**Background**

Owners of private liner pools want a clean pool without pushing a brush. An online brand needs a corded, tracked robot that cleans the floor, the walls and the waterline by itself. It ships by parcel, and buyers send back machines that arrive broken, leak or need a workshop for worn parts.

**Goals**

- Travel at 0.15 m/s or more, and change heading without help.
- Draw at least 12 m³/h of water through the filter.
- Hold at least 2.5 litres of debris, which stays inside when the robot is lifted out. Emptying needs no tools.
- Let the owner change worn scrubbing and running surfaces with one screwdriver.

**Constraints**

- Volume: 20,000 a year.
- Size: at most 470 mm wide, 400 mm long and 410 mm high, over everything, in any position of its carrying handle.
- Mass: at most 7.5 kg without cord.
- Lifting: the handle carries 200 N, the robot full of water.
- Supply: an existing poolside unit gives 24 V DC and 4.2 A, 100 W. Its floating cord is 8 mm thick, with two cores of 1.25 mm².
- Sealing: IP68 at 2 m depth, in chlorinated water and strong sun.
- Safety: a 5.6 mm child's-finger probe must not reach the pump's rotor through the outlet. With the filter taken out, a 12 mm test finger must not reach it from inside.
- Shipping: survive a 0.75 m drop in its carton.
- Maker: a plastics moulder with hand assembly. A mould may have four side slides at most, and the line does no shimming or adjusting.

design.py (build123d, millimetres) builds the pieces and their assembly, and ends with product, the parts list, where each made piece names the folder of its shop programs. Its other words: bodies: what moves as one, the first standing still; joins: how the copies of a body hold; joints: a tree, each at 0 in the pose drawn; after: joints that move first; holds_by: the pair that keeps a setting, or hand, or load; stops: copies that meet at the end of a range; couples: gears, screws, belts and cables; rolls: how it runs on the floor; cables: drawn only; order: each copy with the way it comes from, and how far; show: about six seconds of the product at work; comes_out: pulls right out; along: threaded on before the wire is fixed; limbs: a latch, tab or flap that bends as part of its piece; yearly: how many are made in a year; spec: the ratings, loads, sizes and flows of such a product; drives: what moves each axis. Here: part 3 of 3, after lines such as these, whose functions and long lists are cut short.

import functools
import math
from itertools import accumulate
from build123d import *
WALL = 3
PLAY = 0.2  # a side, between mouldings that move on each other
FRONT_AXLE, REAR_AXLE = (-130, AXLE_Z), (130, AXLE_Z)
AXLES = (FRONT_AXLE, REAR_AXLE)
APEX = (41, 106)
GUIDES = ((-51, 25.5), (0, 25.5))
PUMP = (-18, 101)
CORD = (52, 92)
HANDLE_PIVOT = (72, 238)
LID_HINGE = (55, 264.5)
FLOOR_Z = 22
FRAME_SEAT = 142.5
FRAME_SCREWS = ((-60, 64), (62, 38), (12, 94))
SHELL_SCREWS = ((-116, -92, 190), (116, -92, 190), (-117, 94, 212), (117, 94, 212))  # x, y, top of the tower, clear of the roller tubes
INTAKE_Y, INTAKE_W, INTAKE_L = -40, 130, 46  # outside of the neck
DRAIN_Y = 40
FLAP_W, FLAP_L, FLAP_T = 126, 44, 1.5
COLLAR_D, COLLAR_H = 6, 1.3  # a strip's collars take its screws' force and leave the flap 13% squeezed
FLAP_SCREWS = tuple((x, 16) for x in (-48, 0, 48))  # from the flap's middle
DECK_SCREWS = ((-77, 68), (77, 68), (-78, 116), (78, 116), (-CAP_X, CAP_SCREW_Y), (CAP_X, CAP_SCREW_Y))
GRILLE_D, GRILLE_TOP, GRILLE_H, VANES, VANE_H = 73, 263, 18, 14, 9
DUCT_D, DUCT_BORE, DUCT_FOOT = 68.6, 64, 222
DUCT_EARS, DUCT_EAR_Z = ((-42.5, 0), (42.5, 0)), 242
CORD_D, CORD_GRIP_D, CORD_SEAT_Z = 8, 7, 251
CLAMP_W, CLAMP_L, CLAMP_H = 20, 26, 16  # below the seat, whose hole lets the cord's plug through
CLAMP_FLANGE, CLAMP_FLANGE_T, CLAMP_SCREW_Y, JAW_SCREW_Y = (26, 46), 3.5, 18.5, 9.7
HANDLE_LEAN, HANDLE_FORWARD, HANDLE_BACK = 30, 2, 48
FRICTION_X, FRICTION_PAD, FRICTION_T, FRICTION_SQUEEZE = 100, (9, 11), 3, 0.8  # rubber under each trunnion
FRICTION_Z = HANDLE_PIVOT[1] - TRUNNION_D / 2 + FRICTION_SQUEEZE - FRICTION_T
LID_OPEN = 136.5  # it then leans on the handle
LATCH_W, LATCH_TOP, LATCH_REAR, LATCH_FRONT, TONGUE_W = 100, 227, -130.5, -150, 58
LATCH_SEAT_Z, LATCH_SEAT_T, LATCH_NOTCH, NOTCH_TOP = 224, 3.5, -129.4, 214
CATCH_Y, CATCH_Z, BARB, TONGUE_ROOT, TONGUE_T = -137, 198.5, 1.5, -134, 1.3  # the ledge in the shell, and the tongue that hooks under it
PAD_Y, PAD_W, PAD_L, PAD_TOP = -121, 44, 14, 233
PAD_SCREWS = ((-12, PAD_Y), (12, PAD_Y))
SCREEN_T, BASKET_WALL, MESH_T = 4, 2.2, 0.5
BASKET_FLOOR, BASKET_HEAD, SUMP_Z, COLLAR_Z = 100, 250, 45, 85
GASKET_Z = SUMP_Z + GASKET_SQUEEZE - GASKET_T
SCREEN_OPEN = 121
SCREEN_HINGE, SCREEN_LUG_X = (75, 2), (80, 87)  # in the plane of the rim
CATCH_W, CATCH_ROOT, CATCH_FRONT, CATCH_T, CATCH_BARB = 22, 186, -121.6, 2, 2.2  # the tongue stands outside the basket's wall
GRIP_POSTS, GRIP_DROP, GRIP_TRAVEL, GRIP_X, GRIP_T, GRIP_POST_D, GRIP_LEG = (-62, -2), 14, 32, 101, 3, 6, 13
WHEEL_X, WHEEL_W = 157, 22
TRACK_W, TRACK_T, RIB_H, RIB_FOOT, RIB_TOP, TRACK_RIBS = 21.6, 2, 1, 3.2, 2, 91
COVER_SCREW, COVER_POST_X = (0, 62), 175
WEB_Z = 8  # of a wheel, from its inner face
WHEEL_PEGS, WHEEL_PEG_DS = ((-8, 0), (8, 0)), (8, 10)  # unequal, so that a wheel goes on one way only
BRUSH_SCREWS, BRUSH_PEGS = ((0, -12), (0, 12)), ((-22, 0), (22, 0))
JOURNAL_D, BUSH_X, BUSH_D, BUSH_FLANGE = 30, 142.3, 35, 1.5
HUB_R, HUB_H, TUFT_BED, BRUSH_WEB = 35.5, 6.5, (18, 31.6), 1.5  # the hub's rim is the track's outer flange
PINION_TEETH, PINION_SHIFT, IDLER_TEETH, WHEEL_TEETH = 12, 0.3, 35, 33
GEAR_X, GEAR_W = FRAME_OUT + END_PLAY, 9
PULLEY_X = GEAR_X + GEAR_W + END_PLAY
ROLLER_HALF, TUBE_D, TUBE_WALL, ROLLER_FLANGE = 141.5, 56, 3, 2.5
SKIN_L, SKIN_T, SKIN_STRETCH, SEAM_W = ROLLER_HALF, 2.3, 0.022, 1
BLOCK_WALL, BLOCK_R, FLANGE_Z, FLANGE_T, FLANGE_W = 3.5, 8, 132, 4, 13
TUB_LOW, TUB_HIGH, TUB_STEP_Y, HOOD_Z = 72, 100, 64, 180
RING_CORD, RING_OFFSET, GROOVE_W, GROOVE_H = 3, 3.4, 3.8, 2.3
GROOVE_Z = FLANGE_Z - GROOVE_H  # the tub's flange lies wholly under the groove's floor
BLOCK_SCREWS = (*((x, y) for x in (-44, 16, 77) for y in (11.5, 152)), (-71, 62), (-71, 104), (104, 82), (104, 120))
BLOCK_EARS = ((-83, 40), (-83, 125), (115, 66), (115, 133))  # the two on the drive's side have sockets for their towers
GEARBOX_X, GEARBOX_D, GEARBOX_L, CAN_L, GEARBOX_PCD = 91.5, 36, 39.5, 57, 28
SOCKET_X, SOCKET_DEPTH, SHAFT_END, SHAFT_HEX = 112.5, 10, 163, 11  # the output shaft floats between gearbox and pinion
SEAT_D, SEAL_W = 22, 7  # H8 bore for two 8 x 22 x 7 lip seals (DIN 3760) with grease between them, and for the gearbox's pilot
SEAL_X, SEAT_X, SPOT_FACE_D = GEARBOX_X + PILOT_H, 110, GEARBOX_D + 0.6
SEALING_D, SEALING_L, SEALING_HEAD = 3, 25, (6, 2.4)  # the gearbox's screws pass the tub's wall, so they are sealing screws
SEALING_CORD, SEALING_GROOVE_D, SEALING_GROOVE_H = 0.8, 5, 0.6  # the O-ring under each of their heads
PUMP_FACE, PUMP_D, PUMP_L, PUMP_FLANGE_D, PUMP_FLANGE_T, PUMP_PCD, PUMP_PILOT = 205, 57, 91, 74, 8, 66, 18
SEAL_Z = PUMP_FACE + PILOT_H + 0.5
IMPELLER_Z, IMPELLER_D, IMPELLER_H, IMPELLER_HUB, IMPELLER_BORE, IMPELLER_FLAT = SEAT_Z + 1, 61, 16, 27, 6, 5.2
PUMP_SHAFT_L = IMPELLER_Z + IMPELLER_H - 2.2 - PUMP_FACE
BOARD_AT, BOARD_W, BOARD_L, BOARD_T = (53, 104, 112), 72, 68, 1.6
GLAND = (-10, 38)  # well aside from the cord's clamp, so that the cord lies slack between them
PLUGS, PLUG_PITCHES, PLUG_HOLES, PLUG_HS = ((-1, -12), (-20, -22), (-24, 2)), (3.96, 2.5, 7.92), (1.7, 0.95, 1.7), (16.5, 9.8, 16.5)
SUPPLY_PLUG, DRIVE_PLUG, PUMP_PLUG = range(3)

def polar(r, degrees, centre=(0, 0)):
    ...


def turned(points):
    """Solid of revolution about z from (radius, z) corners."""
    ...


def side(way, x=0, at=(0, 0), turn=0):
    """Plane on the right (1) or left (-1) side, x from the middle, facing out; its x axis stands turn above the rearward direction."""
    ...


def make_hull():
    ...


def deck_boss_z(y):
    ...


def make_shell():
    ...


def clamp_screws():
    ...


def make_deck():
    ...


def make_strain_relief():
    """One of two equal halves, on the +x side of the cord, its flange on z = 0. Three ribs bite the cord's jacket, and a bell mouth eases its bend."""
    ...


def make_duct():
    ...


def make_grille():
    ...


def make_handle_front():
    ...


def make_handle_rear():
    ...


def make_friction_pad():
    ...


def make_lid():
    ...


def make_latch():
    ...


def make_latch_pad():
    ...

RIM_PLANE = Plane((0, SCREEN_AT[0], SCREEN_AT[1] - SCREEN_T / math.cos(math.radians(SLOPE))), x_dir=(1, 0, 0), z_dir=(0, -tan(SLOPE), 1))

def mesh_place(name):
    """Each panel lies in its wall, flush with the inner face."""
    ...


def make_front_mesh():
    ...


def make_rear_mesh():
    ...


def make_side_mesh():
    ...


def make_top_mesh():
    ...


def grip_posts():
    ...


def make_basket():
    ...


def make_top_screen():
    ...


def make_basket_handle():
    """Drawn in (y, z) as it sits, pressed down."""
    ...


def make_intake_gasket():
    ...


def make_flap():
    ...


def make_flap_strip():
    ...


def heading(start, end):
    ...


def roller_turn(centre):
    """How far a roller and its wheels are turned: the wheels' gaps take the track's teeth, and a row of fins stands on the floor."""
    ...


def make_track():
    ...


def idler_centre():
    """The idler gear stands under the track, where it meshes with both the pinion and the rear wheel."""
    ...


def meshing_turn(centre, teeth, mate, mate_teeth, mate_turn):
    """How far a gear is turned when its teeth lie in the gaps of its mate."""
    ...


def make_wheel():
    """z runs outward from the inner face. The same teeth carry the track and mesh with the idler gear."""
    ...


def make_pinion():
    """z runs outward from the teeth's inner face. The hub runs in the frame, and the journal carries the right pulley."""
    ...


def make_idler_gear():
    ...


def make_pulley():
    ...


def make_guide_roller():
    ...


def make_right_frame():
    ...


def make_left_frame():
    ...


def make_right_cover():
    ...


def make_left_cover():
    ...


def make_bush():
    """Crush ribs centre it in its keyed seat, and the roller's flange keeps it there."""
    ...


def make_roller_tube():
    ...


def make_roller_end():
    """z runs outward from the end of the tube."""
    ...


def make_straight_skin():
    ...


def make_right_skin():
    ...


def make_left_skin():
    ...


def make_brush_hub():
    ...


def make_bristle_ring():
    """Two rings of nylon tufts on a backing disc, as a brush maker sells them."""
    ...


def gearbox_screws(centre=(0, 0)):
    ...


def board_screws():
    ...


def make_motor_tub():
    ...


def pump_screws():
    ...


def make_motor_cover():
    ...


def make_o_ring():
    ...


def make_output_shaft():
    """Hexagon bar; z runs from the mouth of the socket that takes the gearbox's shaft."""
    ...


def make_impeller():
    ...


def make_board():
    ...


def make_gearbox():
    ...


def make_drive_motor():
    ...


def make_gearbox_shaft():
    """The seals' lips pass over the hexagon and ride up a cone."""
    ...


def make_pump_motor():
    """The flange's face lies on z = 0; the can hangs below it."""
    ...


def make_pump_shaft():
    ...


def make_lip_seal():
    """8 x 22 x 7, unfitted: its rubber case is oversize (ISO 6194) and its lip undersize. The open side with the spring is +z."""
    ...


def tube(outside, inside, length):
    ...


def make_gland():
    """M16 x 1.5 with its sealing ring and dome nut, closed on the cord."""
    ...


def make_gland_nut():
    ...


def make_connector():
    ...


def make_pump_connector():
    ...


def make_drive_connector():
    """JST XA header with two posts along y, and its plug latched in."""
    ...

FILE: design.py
def pan_screw(d, length, head, height, pointed=True):
    """Cross-recessed pan head; the face under the head lies on z = 0."""
    tip = ((0.1 * d, -length), (d / 2, 0.8 * d - length)) if pointed else ((0.38 * d, -length), (d / 2, 0.12 * d - length))
    with BuildPart() as screw:
        add(turned(((0, -length), *tip, (d / 2, 0), (head / 2, 0), (head / 2, 0.55 * height), (0.33 * head, height), (0, height))))
        with BuildSketch(Plane.XY.offset(height)):
            Rectangle(0.55 * head, 0.13 * head)
            Rectangle(0.13 * head, 0.55 * head)
        extrude(amount=-0.55 * height, mode=Mode.SUBTRACT)
    return screw.part


def tapping_screw(d, length):
    return pan_screw(d, length, 1.9 * d, 0.83 * d)


def make_sealing_screw():
    """Pan head to DIN 7985. Its rim bears on the work, and the groove inside the rim squeezes the O-ring."""
    with BuildPart() as screw:
        add(pan_screw(SEALING_D, SEALING_L, *SEALING_HEAD, False))
        with BuildSketch():
            Circle(SEALING_GROOVE_D / 2)
            Circle(SEALING_D / 2, mode=Mode.SUBTRACT)
        extrude(amount=SEALING_GROOVE_H, mode=Mode.SUBTRACT)
    return screw.part


def make_screw_o_ring():
    with BuildPart() as o_ring:
        Torus((SEALING_D + SEALING_CORD) / 2, SEALING_CORD / 2)
    return o_ring.part


# ---- Where things stand

def at(x, y, z, flip=False):
    """A place with z up, or with flip down."""
    return Location((x, y, z), (0, 180 * flip, 0))


SIDES = (-1, 1)
ALONG_X = Plane.YZ.location  # for pieces drawn in (y, z)
HANDLE_PLACE = Location((0, *HANDLE_PIVOT), (90 - HANDLE_LEAN, 0, 0))
GEARBOX_PLANE = side(1, GEARBOX_X, APEX, 90)
IDLER = idler_centre()
IDLER_TURN = meshing_turn(IDLER, IDLER_TEETH, REAR_AXLE, WHEEL_TEETH, roller_turn(REAR_AXLE))
PINION_TURN = meshing_turn(APEX, PINION_TEETH, IDLER, IDLER_TEETH, IDLER_TURN)
CLAMP_PLACES = [Location((*CORD, CORD_SEAT_Z), (0, 0, turn)) for turn in (0, 180)]
WHEEL_PLANES = [side(way, WHEEL_X, axle, roller_turn(axle)) for axle in AXLES for way in SIDES]  # front left, front right, rear left, rear right
INLET_FLAP, DRAIN_FLAP = at(0, INTAKE_Y, COLLAR_Z), at(0, DRAIN_Y, FLOOR_Z, True)
PLUG_PLACES = [at(*BOARD_AT) * Pos(x, y, BOARD_T) for x, y in PLUGS]


def on(plane, points=((0, 0),), z=0):
    """Places at these points of a plane or place, z above it."""
    base = plane.location if isinstance(plane, Plane) else plane
    return [base * Pos(x, y, z) for x, y in points]


def on_wheels(points=((0, 0),), z=0):
    return [place for plane in WHEEL_PLANES for place in on(plane, points, z)]


def on_roller(axle, x=0):
    return side(1, x, axle, roller_turn(axle)).location


def on_sides(x, points):
    return [side(way, x, point).location for way in SIDES for point in points]


if __name__ == "__main__":
    track, wheel, pulley, guide_roller, bush = make_track(), make_wheel(), make_pulley(), make_guide_roller(), make_bush()
    roller_tube, roller_end, straight_skin = make_roller_tube(), make_roller_end(), make_straight_skin()
    brush_hub, bristle_ring, flap, flap_strip = make_brush_hub(), make_bristle_ring(), make_flap(), make_flap_strip()
    side_mesh, basket_handle, lip_seal = make_side_mesh(), make_basket_handle(), make_lip_seal()
    friction_pad, washer, hinge_screw, flap_screw = make_friction_pad(), tube(9, 3.2, 0.8), tapping_screw(2.9, 16), tapping_screw(2.9, 13)
    small, medium, long, large = (tapping_screw(*size) for size in ((2.9, 9.5), (3.5, 13), (3.5, 16), (4.2, 13)))
    strain_relief, short_m3 = make_strain_relief(), pan_screw(3, 8, 5.6, 2.4, False)
    sealing_screw, screw_o_ring = make_sealing_screw(), make_screw_o_ring()
    end_skin_x = (ROLLER_HALF + SKIN_L / 2) / 2
    assembly = Compound(children=[
        at(0, 0, 0) * make_hull(),  # Hull-1
        at(0, 0, 0) * make_shell(),  # Top shell-1
        at(0, 0, 0) * make_deck(),  # Deck-1
        at(*PUMP, DUCT_FOOT) * make_duct(),  # Pump duct-1
        at(*PUMP, GRILLE_TOP - GRILLE_H) * make_grille(),  # Outlet grille-1
        *[place * strain_relief for place in CLAMP_PLACES],  # Strain relief
        *[at(way * FRICTION_X, HANDLE_PIVOT[0], FRICTION_Z) * friction_pad for way in SIDES],  # Friction pad
        HANDLE_PLACE * make_handle_front(),  # Handle front-1
        HANDLE_PLACE * Rot(0, 180, 0) * make_handle_rear(),  # Handle rear-1
        at(0, 0, 0) * make_lid(),  # Lid-1
        at(0, 0, 0) * make_latch(),  # Latch-1
        at(0, PAD_Y, LATCH_TOP) * make_latch_pad(),  # Latch pad-1
        at(0, 0, 0) * make_basket(),  # Basket-1
        mesh_place("front") * make_front_mesh(),  # Front filter mesh-1
        mesh_place("rear") * make_rear_mesh(),  # Rear filter mesh-1
        *[mesh_place(name) * side_mesh for name in ("left", "right")],  # Side filter mesh
        RIM_PLANE.location * make_top_screen(),  # Top screen-1
        RIM_PLANE.location * Pos(0, 0, (SCREEN_T - MESH_T) / 2) * make_top_mesh(),  # Top filter mesh-1
        *[RIM_PLANE.location * place * hinge_screw for place in on_sides(SCREEN_LUG_X[1], [SCREEN_HINGE])],  # Hinge screw
        *[Pos(x, 0, 0) * ALONG_X * basket_handle for x in (-GRIP_X - GRIP_T, GRIP_X)],  # Basket handle
        *[place * washer for place in on_sides(GRIP_X + GRIP_T + PLAY, grip_posts())],  # Handle washer
        *[place * flap for place in (INLET_FLAP, DRAIN_FLAP)],  # Non-return flap
        *[place * Pos(0, 0, COLLAR_H) * flap_strip for place in (INLET_FLAP, DRAIN_FLAP)],  # Flap strip
        at(0, INTAKE_Y, GASKET_Z) * make_intake_gasket(),  # Intake gasket-1
        ALONG_X * make_left_frame(),  # Left frame-1
        ALONG_X * make_right_frame(),  # Right frame-1
        ALONG_X * make_left_cover(),  # Left cover-1
        ALONG_X * make_right_cover(),  # Right cover-1
        *[Pos(way * (WHEEL_X + WHEEL_W / 2) - TRACK_W / 2, 0, 0) * ALONG_X * track for way in SIDES],  # Track
        side(1, GEAR_X, APEX, PINION_TURN).location * make_pinion(),  # Pinion-1
        side(1, GEAR_X, IDLER, IDLER_TURN).location * make_idler_gear(),  # Idler gear-1
        *[place * pulley for place in on_sides(PULLEY_X, [APEX])],  # Pulley
        *[place * guide_roller for place in on_sides(GEAR_X, GUIDES)],  # Guide roller
        *[side(way, BUSH_X, axle, 90 - 90 * way).location * bush for axle in AXLES for way in SIDES],  # Bush
        *[place * wheel for place in on_wheels()],  # Wheel
        *[place * brush_hub for place in on_wheels(z=WHEEL_W)],  # Brush hub
        *[place * bristle_ring for place in on_wheels(z=WHEEL_W + WALL)],  # Bristle ring
        *[on_roller(axle) * roller_tube for axle in AXLES],  # Roller tube
        *[place * roller_end for place in on_wheels(z=ROLLER_HALF - ROLLER_FLANGE - WHEEL_X)],  # Roller end
        *[on_roller(axle, x) * straight_skin for x, axle in ((0, FRONT_AXLE), (-SKIN_L / 2, REAR_AXLE), (SKIN_L / 2, REAR_AXLE))],  # Straight skin
        on_roller(FRONT_AXLE, -end_skin_x) * make_left_skin(),  # Left skin-1
        on_roller(FRONT_AXLE, end_skin_x) * make_right_skin(),  # Right skin-1
        at(0, 0, 0) * make_motor_tub(),  # Motor tub-1
        at(0, 0, 0) * make_motor_cover(),  # Motor cover-1
        at(0, 0, FLANGE_Z - GROOVE_H / 2) * make_o_ring(),  # O-ring-1
        GEARBOX_PLANE.location * make_gearbox(),  # Gearbox-1
        GEARBOX_PLANE.location * make_drive_motor(),  # Drive motor-1
        side(1, GEARBOX_X, APEX, PINION_TURN).location * make_gearbox_shaft(),  # Gearbox shaft-1
        side(1, SOCKET_X, APEX, PINION_TURN).location * make_output_shaft(),  # Output shaft-1
        *[place * Pos(0, 0, z) * lip_seal for place in (side(1, SEAL_X, APEX).location, at(*PUMP, SEAL_Z)) for z in (0, SEAL_W)],  # Lip seal
        at(*PUMP, PUMP_FACE) * make_pump_motor(),  # Pump motor-1
        at(*PUMP, PUMP_FACE) * make_pump_shaft(),  # Pump shaft-1
        at(*PUMP, IMPELLER_Z) * make_impeller(),  # Impeller-1
        at(*BOARD_AT) * make_board(),  # Control board-1
        PLUG_PLACES[SUPPLY_PLUG] * make_connector(),  # Lead connector-1
        PLUG_PLACES[DRIVE_PLUG] * make_drive_connector(),  # Drive connector-1
        PLUG_PLACES[PUMP_PLUG] * make_pump_connector(),  # Pump connector-1
        at(*GLAND, HOOD_Z) * make_gland(),  # Cable gland-1

        at(*GLAND, HOOD_Z - BLOCK_WALL) * make_gland_nut(),  # Gland nut-1
        *[place * sealing_screw for place in on(GEARBOX_PLANE, gearbox_screws(), SEAT_X - GEARBOX_X)],  # Gearbox screw
        *[place * screw_o_ring for place in on(GEARBOX_PLANE, gearbox_screws(), SEAT_X - GEARBOX_X + SEALING_GROOVE_H / 2)],  # Screw O-ring
        at(*PUMP, IMPELLER_Z + IMPELLER_H) * short_m3,  # Impeller screw-1
        *[at(x, y, BOARD_AT[2] + BOARD_T) * small for x, y in board_screws()],  # Board screw
        *[at(x, y, PUMP_FACE - PUMP_FLANGE_T, True) * long for x, y in pump_screws()],  # Pump screw
        *[at(x, y, FLANGE_Z + FLANGE_T) * long for x, y in BLOCK_SCREWS],  # Flange screw
        *[at(x, y, GROOVE_Z) * large for x, y in BLOCK_EARS],  # Block screw
        *[at(x, y, z - WALL, True) * large for x, y, z in SHELL_SCREWS],  # Shell screw
        *[at(x, y, deck_boss_z(y) - WALL, True) * medium for x, y in DECK_SCREWS],  # Deck screw
        *[at(PUMP[0] + x, PUMP[1] + y, DUCT_EAR_Z - WALL, True) * medium for x, y in DUCT_EARS],  # Duct screw
        *[place * side(1, WALL, (JAW_SCREW_Y, -CLAMP_H / 2)).location * flap_screw for place in CLAMP_PLACES],  # Jaw screw
        *[at(x, y, CORD_SEAT_Z + CLAMP_FLANGE_T) * medium for x, y in clamp_screws()],  # Clamp screw
        *[at(x, y, LATCH_SEAT_Z - LATCH_SEAT_T, True) * small for x, y in PAD_SCREWS],  # Latch screw
        *[place * flap_screw for flap_place in (INLET_FLAP, DRAIN_FLAP) for place in on(flap_place, FLAP_SCREWS, COLLAR_H + WALL)],  # Flap screw
        *[place * small for place in on_sides(GRIP_X + GRIP_T + PLAY + 0.8, grip_posts())],  # Handle screw
        *[place * large for place in on_sides(FRAME_SEAT + WALL, FRAME_SCREWS)],  # Frame screw
        *[place * medium for place in on_sides(COVER_POST_X + 2, [COVER_SCREW])],  # Cover screw
        *[place * medium for place in on_wheels(WHEEL_PEGS, WEB_Z + WALL)],  # Wheel screw
        *[place * long for place in on_wheels(BRUSH_SCREWS, WHEEL_W + WALL + BRUSH_WEB)],  # Brush screw
    ])


TURQUOISE, NAVY, BLACK, WHITE = "#00bfd2 plastic", "#1b3f7e plastic", "black plastic", "#ececea plastic"
ACETAL = "acetal (POM)"
FILLED = "PBT-GF30"  # it hardly swells in water, so the seats of the seals keep their grip
SOFT_PVC = "TPE"
GEAR_MOTOR = "planetary gear motor 36 mm, 24 V, 110 rpm, 1.5 N m, ball bearings, hard-chromed stainless shaft with hexagon end"
PUMP_MOTOR = "brushed DC motor 57 mm, 24 V 60 W, 2800 rpm, 0.2 N m, thermal cut-out, hard-chromed stainless shaft"
CORD_GLAND = "submersible nylon cord gland M16x1.5 with sealing ring and locknut, for 8 mm cord, IP68"
SEALING_SCREW = "sealing screw M3x25, pan head DIN 7985 with cross recess, A4, with captive O-ring 3 x 0.8 (NBR 70) and locking patch"


def made(name, material, finish, **more):
    return {name: {"folder": name.lower().replace(" ", "_").replace("-", "_"), "material": material, "finish": finish, **more}}


def screws(size, *names):
    return {name: {"bought": size, "material": "stainless steel 316", "finish": "stainless steel"} for name in names}


def thread(d, pitch, start, end, male=False):
    return {"male": male, "d": d, "pitch": pitch, "from": start, "to": end}


pieces = {
    **made("Hull", "ASA", NAVY), **made("Top shell", "ASA", TURQUOISE), **made("Deck", "ASA", BLACK),
    **made("Pump duct", "ASA", BLACK), **made("Outlet grille", "ASA", BLACK), **made("Strain relief", ACETAL, BLACK),
    **made("Handle front", "ASA", TURQUOISE), **made("Handle rear", "ASA", TURQUOISE), **made("Friction pad", "rubber EPDM", "black rubber"),
    **made("Lid", "PC", "dark grey clear"), **made("Latch", ACETAL, BLACK), **made("Latch pad", "ASA", BLACK),
    **made("Basket", "PP", BLACK), **made("Top screen", "PP", BLACK), **made("Basket handle", "PP", BLACK),
    **made("Front filter mesh", "fabric", "grey fabric"), **made("Rear filter mesh", "fabric", "grey fabric"),
    **made("Side filter mesh", "fabric", "grey fabric"), **made("Top filter mesh", "fabric", "grey fabric"),
    **made("Non-return flap", "rubber EPDM", "black rubber"), **made("Flap strip", "ASA", BLACK), **made("Intake gasket", "foam", "black rubber"),
    **made("Left frame", "ASA", BLACK), **made("Right frame", "ASA", BLACK), **made("Left cover", "ASA", NAVY), **made("Right cover", "ASA", NAVY),
    **made("Track", "TPU", WHITE), **made("Pulley", ACETAL, WHITE), **made("Guide roller", ACETAL, WHITE),
    **made("Pinion", ACETAL, WHITE), **made("Idler gear", ACETAL, WHITE),
    **made("Bush", ACETAL, BLACK), **made("Wheel", ACETAL, BLACK), **made("Brush hub", "PP", BLACK),
    **made("Roller tube", "ABS", BLACK), **made("Roller end", "ABS", BLACK),
    **made("Straight skin", SOFT_PVC, WHITE), **made("Left skin", SOFT_PVC, WHITE), **made("Right skin", SOFT_PVC, WHITE),
    **made("Motor tub", FILLED, BLACK), **made("Motor cover", FILLED, BLACK), **made("Impeller", "PA6-GF30", "#e8dcae plastic"),
    **made("Output shaft", "stainless steel 316", "stainless steel"),
    **made("Control board", "FR4", "green"),
    "Bristle ring": {"bought": "tufted disc brush 80 x 28, nylon 0.3 mm", "material": "PA6", "finish": "#202024 plastic", "grams": 33},
    "Gearbox": {"bought": GEAR_MOTOR, "material": "steel and zinc", "finish": "steel", "grams": 182,
                "threads": [thread(3, 0.5, [x, y, 0], [x, y, -8]) for x, y in gearbox_screws()]},
    "Drive motor": {"bought": GEAR_MOTOR, "material": "zinc steel", "finish": "grey zinc steel", "grams": 215},
    "Gearbox shaft": {"bought": GEAR_MOTOR, "material": "stainless steel 316", "finish": "chrome", "grams": 13},
    "Pump motor": {"bought": PUMP_MOTOR, "material": "zinc steel", "finish": "blackened steel", "grams": 1010},
    "Pump shaft": {"bought": PUMP_MOTOR, "material": "stainless steel 316", "finish": "chrome", "grams": 14,
                   "threads": [thread(3, 0.5, [0, 0, PUMP_SHAFT_L], [0, 0, PUMP_SHAFT_L - 10])]},
    "Lip seal": {"bought": "rotary shaft seal 8 x 22 x 7, type A, nbr, stainless spring", "material": "rubber NBR", "finish": "black rubber", "grams": 5},
    "O-ring": {"bought": "O-ring 176 x 3, NBR 70", "material": "rubber NBR", "finish": "black rubber", "grams": 5},
    "Cable gland": {"bought": CORD_GLAND, "material": "PA6", "finish": "light grey plastic", "grams": 6.4,
                    "threads": [thread(16, 1.5, [0, 0, 0], [0, 0, -8], True)]},
    "Gland nut": {"bought": CORD_GLAND, "material": "PA6", "finish": "light grey plastic", "grams": 1.3, "threads": [thread(16, 1.5, [0, 0, 0], [0, 0, -5])]},
    "Lead connector": {"bought": "JST VH connector, 2 poles, 10 A: header B2P-VH with keyed plug VHR-2N", "material": "PA6", "finish": WHITE, "grams": 1.5},
    "Drive connector": {"bought": "JST XA connector, 2 poles, 3 A: header B02B-XASK-1 with keyed plug XAP-02V-1", "material": "PA6", "finish": WHITE, "grams": 0.6},
    "Pump connector": {"bought": "JST VH connector, 3 ways with the middle post left out, 10 A: header B2P3-VH with keyed plug VHR-3N", "material": "PA6",
                       "finish": WHITE, "grams": 1.9},
    "Handle washer": {"bought": "large washer ISO7093 M3, 9 x 0.8, A4", "material": "stainless steel 316", "finish": "stainless steel", "grams": 0.35},
    **screws("ISO7045 M3x8", "Impeller screw"),  # with a locking patch on its thread
    "Gearbox screw": {"bought": SEALING_SCREW, "material": "stainless steel 316", "finish": "stainless steel", "grams": 1.6,
                      "threads": [thread(SEALING_D, 0.5, [0, 0, 0], [0, 0, -SEALING_L], True)]},  # tightened to 0.15 N m over the patch's drag
    "Screw O-ring": {"bought": SEALING_SCREW, "material": "rubber NBR", "finish": "black rubber", "grams": 0.01},
    **screws("TAPPING 2.9x9.5", "Board screw", "Latch screw", "Handle screw"),
    **screws("TAPPING 2.9x13", "Flap screw", "Jaw screw"), **screws("TAPPING 2.9x16", "Hinge screw"),
    **screws("TAPPING 3.5x13", "Deck screw", "Duct screw", "Wheel screw", "Clamp screw", "Cover screw"),
    **screws("TAPPING 3.5x16", "Pump screw", "Flange screw", "Brush screw"), **screws("TAPPING 4.2x13", "Block screw", "Shell screw", "Frame screw"),
}

UP, DOWN, LEFT, RIGHT = [0, 0, 1], [0, 0, -1], [-1, 0, 0], [1, 0, 0]


def copies(name, *numbers):
    return [f"{name}-{n}" for n in numbers]


def every(name, count):
    return copies(name, *range(1, count + 1))


def put(names, way=None, travel=30):
    step = {"put": [names] if isinstance(names, str) else names}
    return {**step, "from": way, "travel": travel} if way else step


def wrap(name):
    return {"put": [name], "in_place": "wound"}


def from_both_sides(name, left, right, travel=30):
    return [put(copies(name, *left), LEFT, travel), put(copies(name, *right), RIGHT, travel)]


def group(name, *steps):
    return {"group": name, "steps": list(steps)}


def hinge(name, point, axis=RIGHT, on="chassis", **more):
    return {"name": name, "type": "hinge", "on": on, "moves": name, "at": list(point), "axis": axis, **more}


def axle(k, skins):
    ends, pairs = (2 * k - 1, 2 * k), range(4 * k - 3, 4 * k + 1)
    return [f"Roller tube-{k}", *skins, *(copy for name in ("Roller end", "Wheel", "Brush hub", "Bristle ring") for copy in copies(name, *ends)),
            *copies("Wheel screw", *pairs), *copies("Brush screw", *pairs)]


def lead(plug, pole, colour, d, *rest):
    """One core from a pole of a plug on the board."""
    start = PLUG_PLACES[plug].position + (0, pole * PLUG_PITCHES[plug] / 2, PLUG_HS[plug])
    return {"d": d, "finish": f"{colour} plastic", "through": [["chassis", list(point), list(way)] for point, way in ((start, UP), *rest)]}


FRONT_SKINS, REAR_SKINS = ["Left skin-1", "Straight skin-1", "Right skin-1"], copies("Straight skin", 2, 3)
BASKET_MESHES = ["Front filter mesh-1", "Rear filter mesh-1", *every("Side filter mesh", 2)]
CONNECTORS = ["Lead connector-1", "Drive connector-1", "Pump connector-1"]
GUIDE_ROLLERS = [(f"guide {k}", way * WHEEL_X, guide) for k, (way, guide) in enumerate(((way, guide) for way in SIDES for guide in GUIDES), 1)]
SCREEN_AXIS, RIM_UP = RIM_PLANE.from_local_coords((0, *SCREEN_HINGE)), list(RIM_PLANE.z_dir)
PRESSED, CATCH_PRESSED = 5, 6.5  # degrees by which a finger bends the tongues of latch and basket
HANDLE_FACE = list(Plane(HANDLE_PLACE).z_dir)
CORD_WAY = heading(GLAND, CORD)
CORD_END, DRIVE_TAGS, PUMP_TAGS = HOOD_Z - 9, GEARBOX_X - GEARBOX_L - CAN_L - 6, (PUMP[0] + PUMP_D / 2 + 3, PUMP_FACE - PUMP_L + 8.4)

product = {
    "name": "Robotic pool cleaner",
    "yearly": 20000,
    "pieces": pieces,
    "bodies": {
        "chassis": ["Hull-1"],
        "drive": ["Gearbox shaft-1", "Output shaft-1", "Pinion-1"],
        "idler gear": ["Idler gear-1"],
        "front axle": axle(1, FRONT_SKINS),
        "rear axle": axle(2, REAR_SKINS),
        "left pulley": ["Pulley-1"],
        "right pulley": ["Pulley-2"],
        **{name: [f"Guide roller-{k}"] for k, (name, _, _) in enumerate(GUIDE_ROLLERS, 1)},
        "impeller": ["Pump shaft-1", "Impeller-1", "Impeller screw-1"],
        "handle": ["Handle front-1", "Handle rear-1"],
        "lid": ["Lid-1", "Latch-1", "Latch pad-1", *every("Latch screw", 2)],
        "basket": ["Basket-1", *BASKET_MESHES, *every("Hinge screw", 2), *every("Handle washer", 4), *every("Handle screw", 4),
                   "Non-return flap-1", "Flap strip-1", *every("Flap screw", 3)],
        "screen": ["Top screen-1", "Top filter mesh-1"],
        "left grip": ["Basket handle-1"],
        "right grip": ["Basket handle-2"],
    },
    "joins": [
        ["Handle front-1", "Handle rear-1", "weld"],  # ultrasonic, tight all round
        ["Outlet grille-1", "Pump duct-1", "snap"],
        ["Intake gasket-1", "Hull-1", "glue"],  # closed-cell EPDM, self-adhesive
        ["Top screen-1", "Top filter mesh-1", "overmould"],
        *[["Basket-1", mesh, "overmould"] for mesh in BASKET_MESHES],
        *[[f"Bush-{k}", "Left frame-1" if k % 2 else "Right frame-1", "press"] for k in range(1, 5)],
        *[[f"Roller end-{k}", f"Roller tube-{(k + 1) // 2}", "glue"] for k in range(1, 5)],
        # Each skin is stretched round its tube, and its lips are pressed into the groove
        *[[sleeve, f"Roller tube-{k}", "press"] for k, sleeves in ((1, FRONT_SKINS), (2, REAR_SKINS)) for sleeve in sleeves],
        *[[f"Lip seal-{k}", "Motor tub-1" if k < 3 else "Motor cover-1", "press"] for k in range(1, 5)],
        *[[plug, "Control board-1", "solder"] for plug in CONNECTORS],
    ],
    "joints": [
        hinge("drive", (SHAFT_END, *APEX)),
        hinge("front axle", (0, *FRONT_AXLE)),
        hinge("rear axle", (0, *REAR_AXLE)),
        hinge("idler gear", (GEAR_X, *IDLER)),
        hinge("left pulley", (-PULLEY_X, *APEX)),
        hinge("right pulley", (PULLEY_X, *APEX)),
        *[hinge(name, (x, *guide)) for name, x, guide in GUIDE_ROLLERS],
        hinge("impeller", (*PUMP, IMPELLER_Z), UP),  # anticlockwise from above: it lifts the water, and the drag tightens its screw
        hinge("handle", (0, *HANDLE_PIVOT), LEFT, range=[-HANDLE_LEAN - HANDLE_FORWARD, HANDLE_BACK - HANDLE_LEAN],
              holds_by=["Friction pad-1", "Handle rear-1"]),
        hinge("lid", (0, *LID_HINGE), LEFT, range=[0, LID_OPEN], after={"latch": PRESSED}, holds_by="hand"),
        {"name": "basket", "type": "slide", "on": "chassis", "moves": "basket", "at": [0, INTAKE_Y, SUMP_Z], "axis": UP, "range": [0, 230],
         "comes_out": True, "after": {"latch": PRESSED, "lid": LID_OPEN}, "holds_by": "hand"},
        hinge("screen", SCREEN_AXIS, LEFT, "basket", range=[0, SCREEN_OPEN],
              after={"latch": PRESSED, "lid": LID_OPEN, "basket": 230, "catch": CATCH_PRESSED}, holds_by="hand"),
        # The grips only lift the basket; the shut lid locks it in their place
        *[{"name": name, "type": "slide", "on": "basket", "moves": name, "at": [way * GRIP_X, *grip_posts()[0]], "axis": UP, "range": [0, GRIP_TRAVEL],
           "after": {"latch": PRESSED, "lid": LID_OPEN}, "holds_by": "hand"} for name, way in zip(("left grip", "right grip"), SIDES)],
    ],
    "limbs": [
        {"name": "latch", "of": "Latch-1", "box": [[-TONGUE_W / 2 - 0.5, CATCH_Y - 5, 185], [TONGUE_W / 2 + 0.5, LATCH_REAR + 2, LATCH_SEAT_Z - 1]],
         "at": [0, TONGUE_ROOT - TONGUE_T / 2, LATCH_SEAT_Z - 1], "axis": RIGHT, "range": [0, PRESSED]},
        {"name": "catch", "of": "Basket-1", "box": [[-CATCH_W / 2 - 0.5, CATCH_FRONT - 4, CATCH_ROOT + 1], [CATCH_W / 2 + 0.5, CATCH_FRONT + 4, 225]],
         "at": [0, CATCH_FRONT + CATCH_T / 2, CATCH_ROOT + 1], "axis": LEFT, "range": [0, CATCH_PRESSED]},
        *[{"name": name, "of": f"Non-return flap-{k}", "box": [[-FLAP_W, -FLAP_L, -1], [FLAP_W, 8, FLAP_T + 1]],
           "at": list((place * Pos(0, 8, FLAP_T / 2)).position), "axis": axis, "range": [0, swing]}
          for k, name, place, axis, swing in ((1, "inlet flap", INLET_FLAP, LEFT, 60), (2, "drain flap", DRAIN_FLAP, RIGHT, 35))],
    ],
    "stops": [
        {"joint": "handle", "at": -HANDLE_LEAN - HANDLE_FORWARD, "between": ["Handle front-1", "Top shell-1"]},
        {"joint": "handle", "at": HANDLE_BACK - HANDLE_LEAN, "between": ["Handle rear-1", "Top shell-1"]},
        {"joint": "lid", "at": 0, "between": ["Lid-1", "Top shell-1"]},
        {"joint": "lid", "at": LID_OPEN, "between": ["Lid-1", "Handle front-1"]},
        {"joint": "basket", "at": 0, "between": ["Basket-1", "Hull-1"]},
        {"joint": "screen", "at": 0, "between": ["Top screen-1", "Basket-1"]},
        {"joint": "screen", "at": SCREEN_OPEN, "between": ["Top screen-1", "Basket-1"]},
        *[{"joint": name, "at": end, "between": [f"Basket handle-{k}", "Basket-1"]} for k, name in ((1, "left grip"), (2, "right grip"))
          for end in (0, GRIP_TRAVEL)],
    ],
    # There is one drive motor and no steering axis. To take a new heading the controller lets the robot rear up at a wall and then stops or pulses
    # the pump: all but weightless, it lifts off and drifts round under the offset jet, the impeller's reaction and the pull of the cord.
    "couples": [
        {"follows": "idler gear", "drive": "drive", "ratio": -PINION_TEETH / IDLER_TEETH, "between": ["Idler gear-1", "Pinion-1"]},
        {"follows": "rear axle", "drive": "idler gear", "ratio": -IDLER_TEETH / WHEEL_TEETH, "between": ["Wheel-4", "Idler gear-1"]},
        {"follows": "front axle", "drive": "rear axle", "between": ["Wheel-2", "Wheel-4"], "belt": "Track-2"},
        {"follows": "left pulley", "drive": "rear axle", "between": ["Pulley-1", "Wheel-3"], "belt": "Track-1"},
        {"follows": "right pulley", "drive": "rear axle", "between": ["Pulley-2", "Wheel-4"], "belt": "Track-2"},
        *[{"follows": name, "drive": "front axle", "between": [f"Guide roller-{k}", f"Wheel-{(k + 1) // 2}"], "belt": f"Track-{(k + 1) // 2}"}
          for k, (name, _, _) in enumerate(GUIDE_ROLLERS, 1)],
    ],
    "rolls": {"along": [0, -1, 0], "wheels": [["front axle", *FRONT_SKINS], ["rear axle", *REAR_SKINS]], "driven_by": "rear axle"},
    "drives": [
        {"joint": "drive", "by": ["Gearbox-1", "Gearbox shaft-1"], "rated": 1.5, "peak": 3, "speed": 660},
        {"joint": "impeller", "by": ["Pump motor-1", "Pump shaft-1"], "rated": 0.2, "peak": 0.4, "speed": 16800},
    ],
    # Rail 24 V, 4.2 A: from the poolside supply box, whose switch and timer are the stop, through the floating cord (2 x 1.25 mm2) to plug J1 and a 6.3 A fuse.
    # Rail 5 V, 20 mA: from the board's regulator, for the controller; a second regulator gives 3.3 V to the three-axis accelerometer, by which it
    # reads slopes, walls and knocks. A thermistor on the board stops both motors when the block runs hot.
    # Drive motor, 1 A (2 A peak): H-bridge of 3.6 A with a shunt that shows a stall, plug J2 (3 A), two leads of 0.5 mm2.
    # Pump motor, 3.2 A (6 A peak): MOSFET with diode, shunt and sense amplifier, plug J3 (10 A), two leads of 0.75 mm2. Neither motor has a brake or an encoder.
    # The cord goes on to the swivel, 3 m away, and to the supply box; both are bought and left out.
    # The cord lies in a slack wave between gland and strain relief. Its cores and the pump's leads lie in loops,
    # so that they can be unplugged with the cover raised.
    "cables": [
        {"d": CORD_D, "finish": "#a9aca2 rubber", "through": [["chassis", list(point), list(way)] for point, way in (
            ((*GLAND, CORD_END), UP), ((*GLAND, HOOD_Z + 23), UP), ((*polar(26, CORD_WAY, GLAND), HOOD_Z + 47), (*polar(1, CORD_WAY), 0)),
            ((*polar(-26, CORD_WAY, CORD), CORD_SEAT_Z - CLAMP_H - 22), (*polar(1, CORD_WAY), 0)), ((*CORD, CORD_SEAT_Z - CLAMP_H + 2), UP),
            ((*CORD, CORD_SEAT_Z + 10), UP), ((64, 94, 324), (0.45, 0.08, 1)), ((130, 104, 402), (1.2, 0.15, 1)))]},
        *[lead(SUPPLY_PLUG, pole, colour, 2.8, ((72, 84 + 2 * pole, 144 + 2 * pole), (1, -1, 0)), ((62, 38, 148 + 2 * pole), LEFT),
               ((14, GLAND[1] + 2 * pole, 148 + 2 * pole), LEFT), ((GLAND[0], GLAND[1] + pole * PLUG_PITCHES[SUPPLY_PLUG] / 2, CORD_END), UP))
          for pole, colour in ((-1, "red"), (1, "black"))],
        lead(DRIVE_PLUG, -1, "red", 1.8, ((22, 66, 140), (-1, -1, 0)), ((-12, 44, 136), (-1, -0.3, -0.3)), ((-21, APEX[0], 126), DOWN),
             ((DRIVE_TAGS, APEX[0], APEX[1] + 12), RIGHT)),
        lead(DRIVE_PLUG, 1, "black", 1.8, ((21, 72, 142), (-1, -0.9, 0)), ((-14, 52, 138), (-1, -0.4, -0.3)), ((-27, 44, 110), DOWN),
             ((DRIVE_TAGS, APEX[0], APEX[1] - 12), RIGHT)),
        *[lead(PUMP_PLUG, pole, colour, 2, ((52, 114 + 2 * pole, 146), RIGHT), ((80, 122 + 2 * pole, 157), UP), ((48, 124 + 2 * pole, 168), LEFT),
               ((PUMP_TAGS[0] + 1, PUMP[1] + pole * 5, 138), DOWN), ((PUMP_TAGS[0], PUMP[1] + pole * 5, PUMP_TAGS[1]), DOWN))
          for pole, colour in ((-1, "red"), (1, "black"))],
    ],
    "order": [
        group("gear motor", put(["Gearbox-1", "Drive motor-1", "Gearbox shaft-1"])),
        group("board", put("Control board-1"), put(CONNECTORS, UP)),
        group("cover", put("Motor cover-1"), put(["Pump motor-1", "Pump shaft-1"], DOWN, 120), put(every("Pump screw", 4), DOWN, 100),
              put("Lip seal-3", UP, 40), put("Lip seal-4", UP, 40), put("Cable gland-1", UP), put("Gland nut-1", DOWN)),
        # A stepped punch presses the drive's lip seals to depth, before the heads of the gearbox's screws stand at the mouth of their bore
        group("motor block", put("Motor tub-1"), put("Lip seal-1", RIGHT, 40), put("Lip seal-2", RIGHT),
              {"put": ["@gear motor"], "path": [[-33, 0, 0], [0, 0, 60]]}, put([*every("Gearbox screw", 4), *every("Screw O-ring", 4)], RIGHT),
              put("@board", UP), put(every("Board screw", 4), UP), put("O-ring-1", UP),
              put("@cover", UP, 40), put(every("Flange screw", len(BLOCK_SCREWS)), UP), put("Impeller-1", UP), put("Impeller screw-1", UP)),
        group("screen", put("Top filter mesh-1"), put("Top screen-1", RIM_UP)),
        group("basket", put(BASKET_MESHES), put("Basket-1", DOWN, 150), put("Non-return flap-1", UP, 170), put("Flap strip-1", UP, 170),
              put(every("Flap screw", 3), UP, 170), put("@screen", UP), *from_both_sides("Hinge screw", [1], [2]),
              *from_both_sides("Basket handle", [1], [2]), *from_both_sides("Handle washer", [1, 2], [3, 4]),
              *from_both_sides("Handle screw", [1, 2], [3, 4])),
        group("handle", put("Handle rear-1"), put("Handle front-1", HANDLE_FACE)),
        group("lid", put("Lid-1"), put("Latch-1", UP, 40), put("Latch pad-1", UP), put(every("Latch screw", 2), DOWN)),
        group("top", put("Top shell-1"), put(every("Friction pad", 2), UP, 40), put("@handle", UP, 50), put("@lid", UP, 50),
              {"put": ["Deck-1"], "path": [[0, 0, 18], [0, 120, 0]]},
              put(every("Deck screw", len(DECK_SCREWS)), DOWN, 100), put("Pump duct-1", DOWN, 100),
              put(every("Duct screw", 2), DOWN, 100), put("Outlet grille-1", UP, 20)),
        group("cord clamp", put("Strain relief-1"), put("Strain relief-2", LEFT), *from_both_sides("Jaw screw", [2], [1])),
        group("left frame", put("Left frame-1"), put(copies("Bush", 1, 3), RIGHT)),
        group("right frame", put("Right frame-1"), put(copies("Bush", 2, 4), LEFT)),
        group("front roller", put("Roller tube-1"), *from_both_sides("Roller end", [1], [2]), *map(wrap, FRONT_SKINS)),
        group("rear roller", put("Roller tube-2"), *from_both_sides("Roller end", [3], [4]), *map(wrap, REAR_SKINS)),
        put("Hull-1"), put("Intake gasket-1", UP, 160),
        put("Non-return flap-2", DOWN), put("Flap strip-2", DOWN), put(copies("Flap screw", 4, 5, 6), DOWN),
        put("@motor block", UP, 160), put(every("Block screw", 4), UP, 100),
        # The cord's plug passes through the deck before the top comes down; the clamp is then closed round the cord and screwed in from above
        put("@basket", UP, 180), put("@top", UP, 150), put(every("Shell screw", 4), DOWN, 180),
        put("@cord clamp", UP), put(every("Clamp screw", 2), UP),
        put("@right frame", RIGHT), put(copies("Frame screw", 4, 5, 6), RIGHT),
        put("@front roller", LEFT, 340), put("@rear roller", LEFT, 340),
        put("@left frame", LEFT), put(copies("Frame screw", 1, 2, 3), LEFT),
        put("Output shaft-1", RIGHT, 70), put("Pinion-1", RIGHT, 45), put("Idler gear-1", RIGHT),
        *from_both_sides("Pulley", [1], [2]), *from_both_sides("Guide roller", [1, 2], [3, 4]),
        *from_both_sides("Wheel", [1, 3], [2, 4]), *from_both_sides("Wheel screw", [1, 2, 5, 6], [3, 4, 7, 8]),
        *from_both_sides("Track", [1], [2]),
        put("Left cover-1", LEFT), put("Right cover-1", RIGHT), *from_both_sides("Cover screw", [1], [2]),
        *from_both_sides("Brush hub", [1, 3], [2, 4]), *from_both_sides("Bristle ring", [1, 3], [2, 4]),
        *from_both_sides("Brush screw", [1, 2, 5, 6], [3, 4, 7, 8], 40),
    ],
    "show": [
        {"move": {"handle": HANDLE_BACK - HANDLE_LEAN, "impeller": 720, "inlet flap": 50}, "seconds": 0.6},
        {"move": {"drive": 990, "impeller": 3600}, "seconds": 1.5, "steady": True},
        {"move": {"drive": 0, "impeller": 6480}, "seconds": 1.5, "steady": True},
        {"move": {"handle": 0, "inlet flap": 0, "latch": PRESSED}, "seconds": 0.4},
        {"move": {"lid": 116}, "seconds": 0.8},
        {"move": {"left grip": GRIP_TRAVEL, "right grip": GRIP_TRAVEL}, "seconds": 0.3},
        {"move": {"basket": 170, "catch": CATCH_PRESSED}, "seconds": 0.8},
        {"move": {"screen": 70}, "seconds": 0.5},
    ],
    "spec": {
        "size": [410, 370, 340], "grams": 6500, "volts": 24, "watts": 100, "ip": 68,
        "loads": [{"on": "Handle front-1", "newtons": 200, "way": UP}],  # lifted out full of water
        "flows": [{"of": "water", "bar": 0.05, "in": [0, INTAKE_Y, FLOOR_Z + 2], "out": [PUMP[0] + 26, PUMP[1], GRILLE_TOP - VANE_H - 2],
                   "open": {"inlet flap": 60}}],
    },
}
